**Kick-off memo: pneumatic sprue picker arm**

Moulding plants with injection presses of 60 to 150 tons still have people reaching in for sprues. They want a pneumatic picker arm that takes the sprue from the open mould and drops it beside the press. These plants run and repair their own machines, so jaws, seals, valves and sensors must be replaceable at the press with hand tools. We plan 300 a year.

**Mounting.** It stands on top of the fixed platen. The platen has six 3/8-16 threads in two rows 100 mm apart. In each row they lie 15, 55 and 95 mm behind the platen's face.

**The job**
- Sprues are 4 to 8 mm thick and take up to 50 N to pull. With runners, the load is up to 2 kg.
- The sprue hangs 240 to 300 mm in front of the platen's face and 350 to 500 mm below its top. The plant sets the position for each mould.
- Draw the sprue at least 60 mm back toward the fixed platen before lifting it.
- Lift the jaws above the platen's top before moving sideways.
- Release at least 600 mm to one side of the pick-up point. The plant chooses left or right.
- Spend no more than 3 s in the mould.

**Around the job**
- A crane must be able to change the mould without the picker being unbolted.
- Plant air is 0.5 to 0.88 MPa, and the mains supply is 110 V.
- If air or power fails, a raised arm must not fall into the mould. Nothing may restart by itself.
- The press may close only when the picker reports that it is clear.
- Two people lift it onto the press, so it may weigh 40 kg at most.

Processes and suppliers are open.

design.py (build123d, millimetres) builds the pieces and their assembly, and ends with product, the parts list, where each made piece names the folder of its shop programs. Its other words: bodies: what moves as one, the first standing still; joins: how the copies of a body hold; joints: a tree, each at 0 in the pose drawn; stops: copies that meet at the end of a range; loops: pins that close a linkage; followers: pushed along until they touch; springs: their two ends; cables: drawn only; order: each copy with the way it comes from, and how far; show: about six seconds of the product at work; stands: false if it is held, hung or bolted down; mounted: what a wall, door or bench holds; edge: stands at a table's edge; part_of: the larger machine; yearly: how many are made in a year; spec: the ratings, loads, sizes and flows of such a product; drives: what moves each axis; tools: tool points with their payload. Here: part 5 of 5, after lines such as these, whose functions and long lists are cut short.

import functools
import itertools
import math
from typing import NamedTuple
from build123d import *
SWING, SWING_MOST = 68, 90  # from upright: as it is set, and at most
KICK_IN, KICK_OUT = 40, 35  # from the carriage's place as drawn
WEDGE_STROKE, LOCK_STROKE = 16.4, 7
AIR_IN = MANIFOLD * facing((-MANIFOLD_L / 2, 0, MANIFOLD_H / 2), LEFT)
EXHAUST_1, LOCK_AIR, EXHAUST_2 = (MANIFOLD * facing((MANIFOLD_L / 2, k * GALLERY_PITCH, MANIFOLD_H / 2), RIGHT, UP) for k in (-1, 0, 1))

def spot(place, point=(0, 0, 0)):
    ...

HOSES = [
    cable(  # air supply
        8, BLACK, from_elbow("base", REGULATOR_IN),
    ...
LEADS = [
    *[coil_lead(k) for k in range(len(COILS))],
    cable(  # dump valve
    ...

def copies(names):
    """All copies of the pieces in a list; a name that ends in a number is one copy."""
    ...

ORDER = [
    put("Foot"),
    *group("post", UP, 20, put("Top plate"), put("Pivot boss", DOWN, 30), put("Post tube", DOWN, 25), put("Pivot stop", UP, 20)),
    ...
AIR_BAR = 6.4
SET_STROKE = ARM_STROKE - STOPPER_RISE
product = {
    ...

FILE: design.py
    # Air, 0.88 MPa at most: filter-regulator, which is set to 0.49 to 0.64 MPa, dump valve, manifold.
    # Mains, 110 V 0.3 A: cord, fuse T 1 A, power switch, power supply; the earth wire has its own stud in the chassis, and the cover its own wire.
    # Each earth lug lies between two serrated washers, on a spot that is masked from the paint, and its nut takes no thread-locker.
    # 24 V DC, 0.625 A: from the supply to the relay board, and through its fuse to the sensors and the hand control's socket.
    # Stop: the coils' 24 V run through the hand control's stop button, the press's stop chain and a relay that holds itself. Either stop drops
    # all coils: the dump valve shuts off the supply and vents the manifold, so that arm, kick and jaws lose their force and the arm lock springs out,
    # and the swing valve shuts in its centre and halts the frame, which a button on each of its speed controllers frees. The coils stay dead until
    # the start button is pressed; the air then comes back slowly, and the hand control reads their rail.
    # Valve coils, 24 V 2 W, five on at once at most: swing in, swing out, arm, kick, grip; each has a white lead to a plug of the board's driver.
    # The dump valve's black lead has a plug on the rail itself, with no driver.
    # Sensors: swing in, swing out and sprue (reed switches), arm up (PNP); each has a black lead to a plug of the board, and goes on to the socket.
    # The grey cable brings the press's stop chain, gate and mould-open signals, and takes back five separate dry contacts: stop button, mould close,
    # mould open, ejector and cycle. The mould-close relay is fed by the arm-up and swing-out sensors themselves.
    "cables": HOSES + LEADS,
    "order": ORDER,
    "show": [
        {"move": {"swing": -SWING, "swing setting": 0, "arm lock": LOCK_STROKE}, "seconds": 0.8}, {"move": {"main arm": SET_STROKE}, "seconds": 0.6},
        {"move": {"kick": KICK_OUT}, "seconds": 0.3}, {"move": {"grip": WEDGE_STROKE}, "seconds": 0.3}, {"move": {"kick": -KICK_IN}, "seconds": 0.4},
        {"move": {"main arm": 0}, "seconds": 0.6}, {"move": {"swing": 0, "swing setting": 0}, "seconds": 0.8},
        {"move": {"main arm": SET_STROKE}, "seconds": 0.6}, {"move": {"grip": 0}, "seconds": 0.3}, {"move": {"main arm": 0, "kick": 0}, "seconds": 0.7},
    ],
    "spec": {
        "grams": 32000, "volts": 110, "watts": 15, "loads": [{"in": copy, "bar": AIR_BAR} for copy in copies("Main tube, Gripper body, Manifold")],
        "flows": [{"of": "air", "bar": AIR_BAR, "in": spot(AIR_IN, (0, 0, 2)), "out": spot(LOCK_AIR, (0, 0, 2)), "bore": 2}],
    },
}
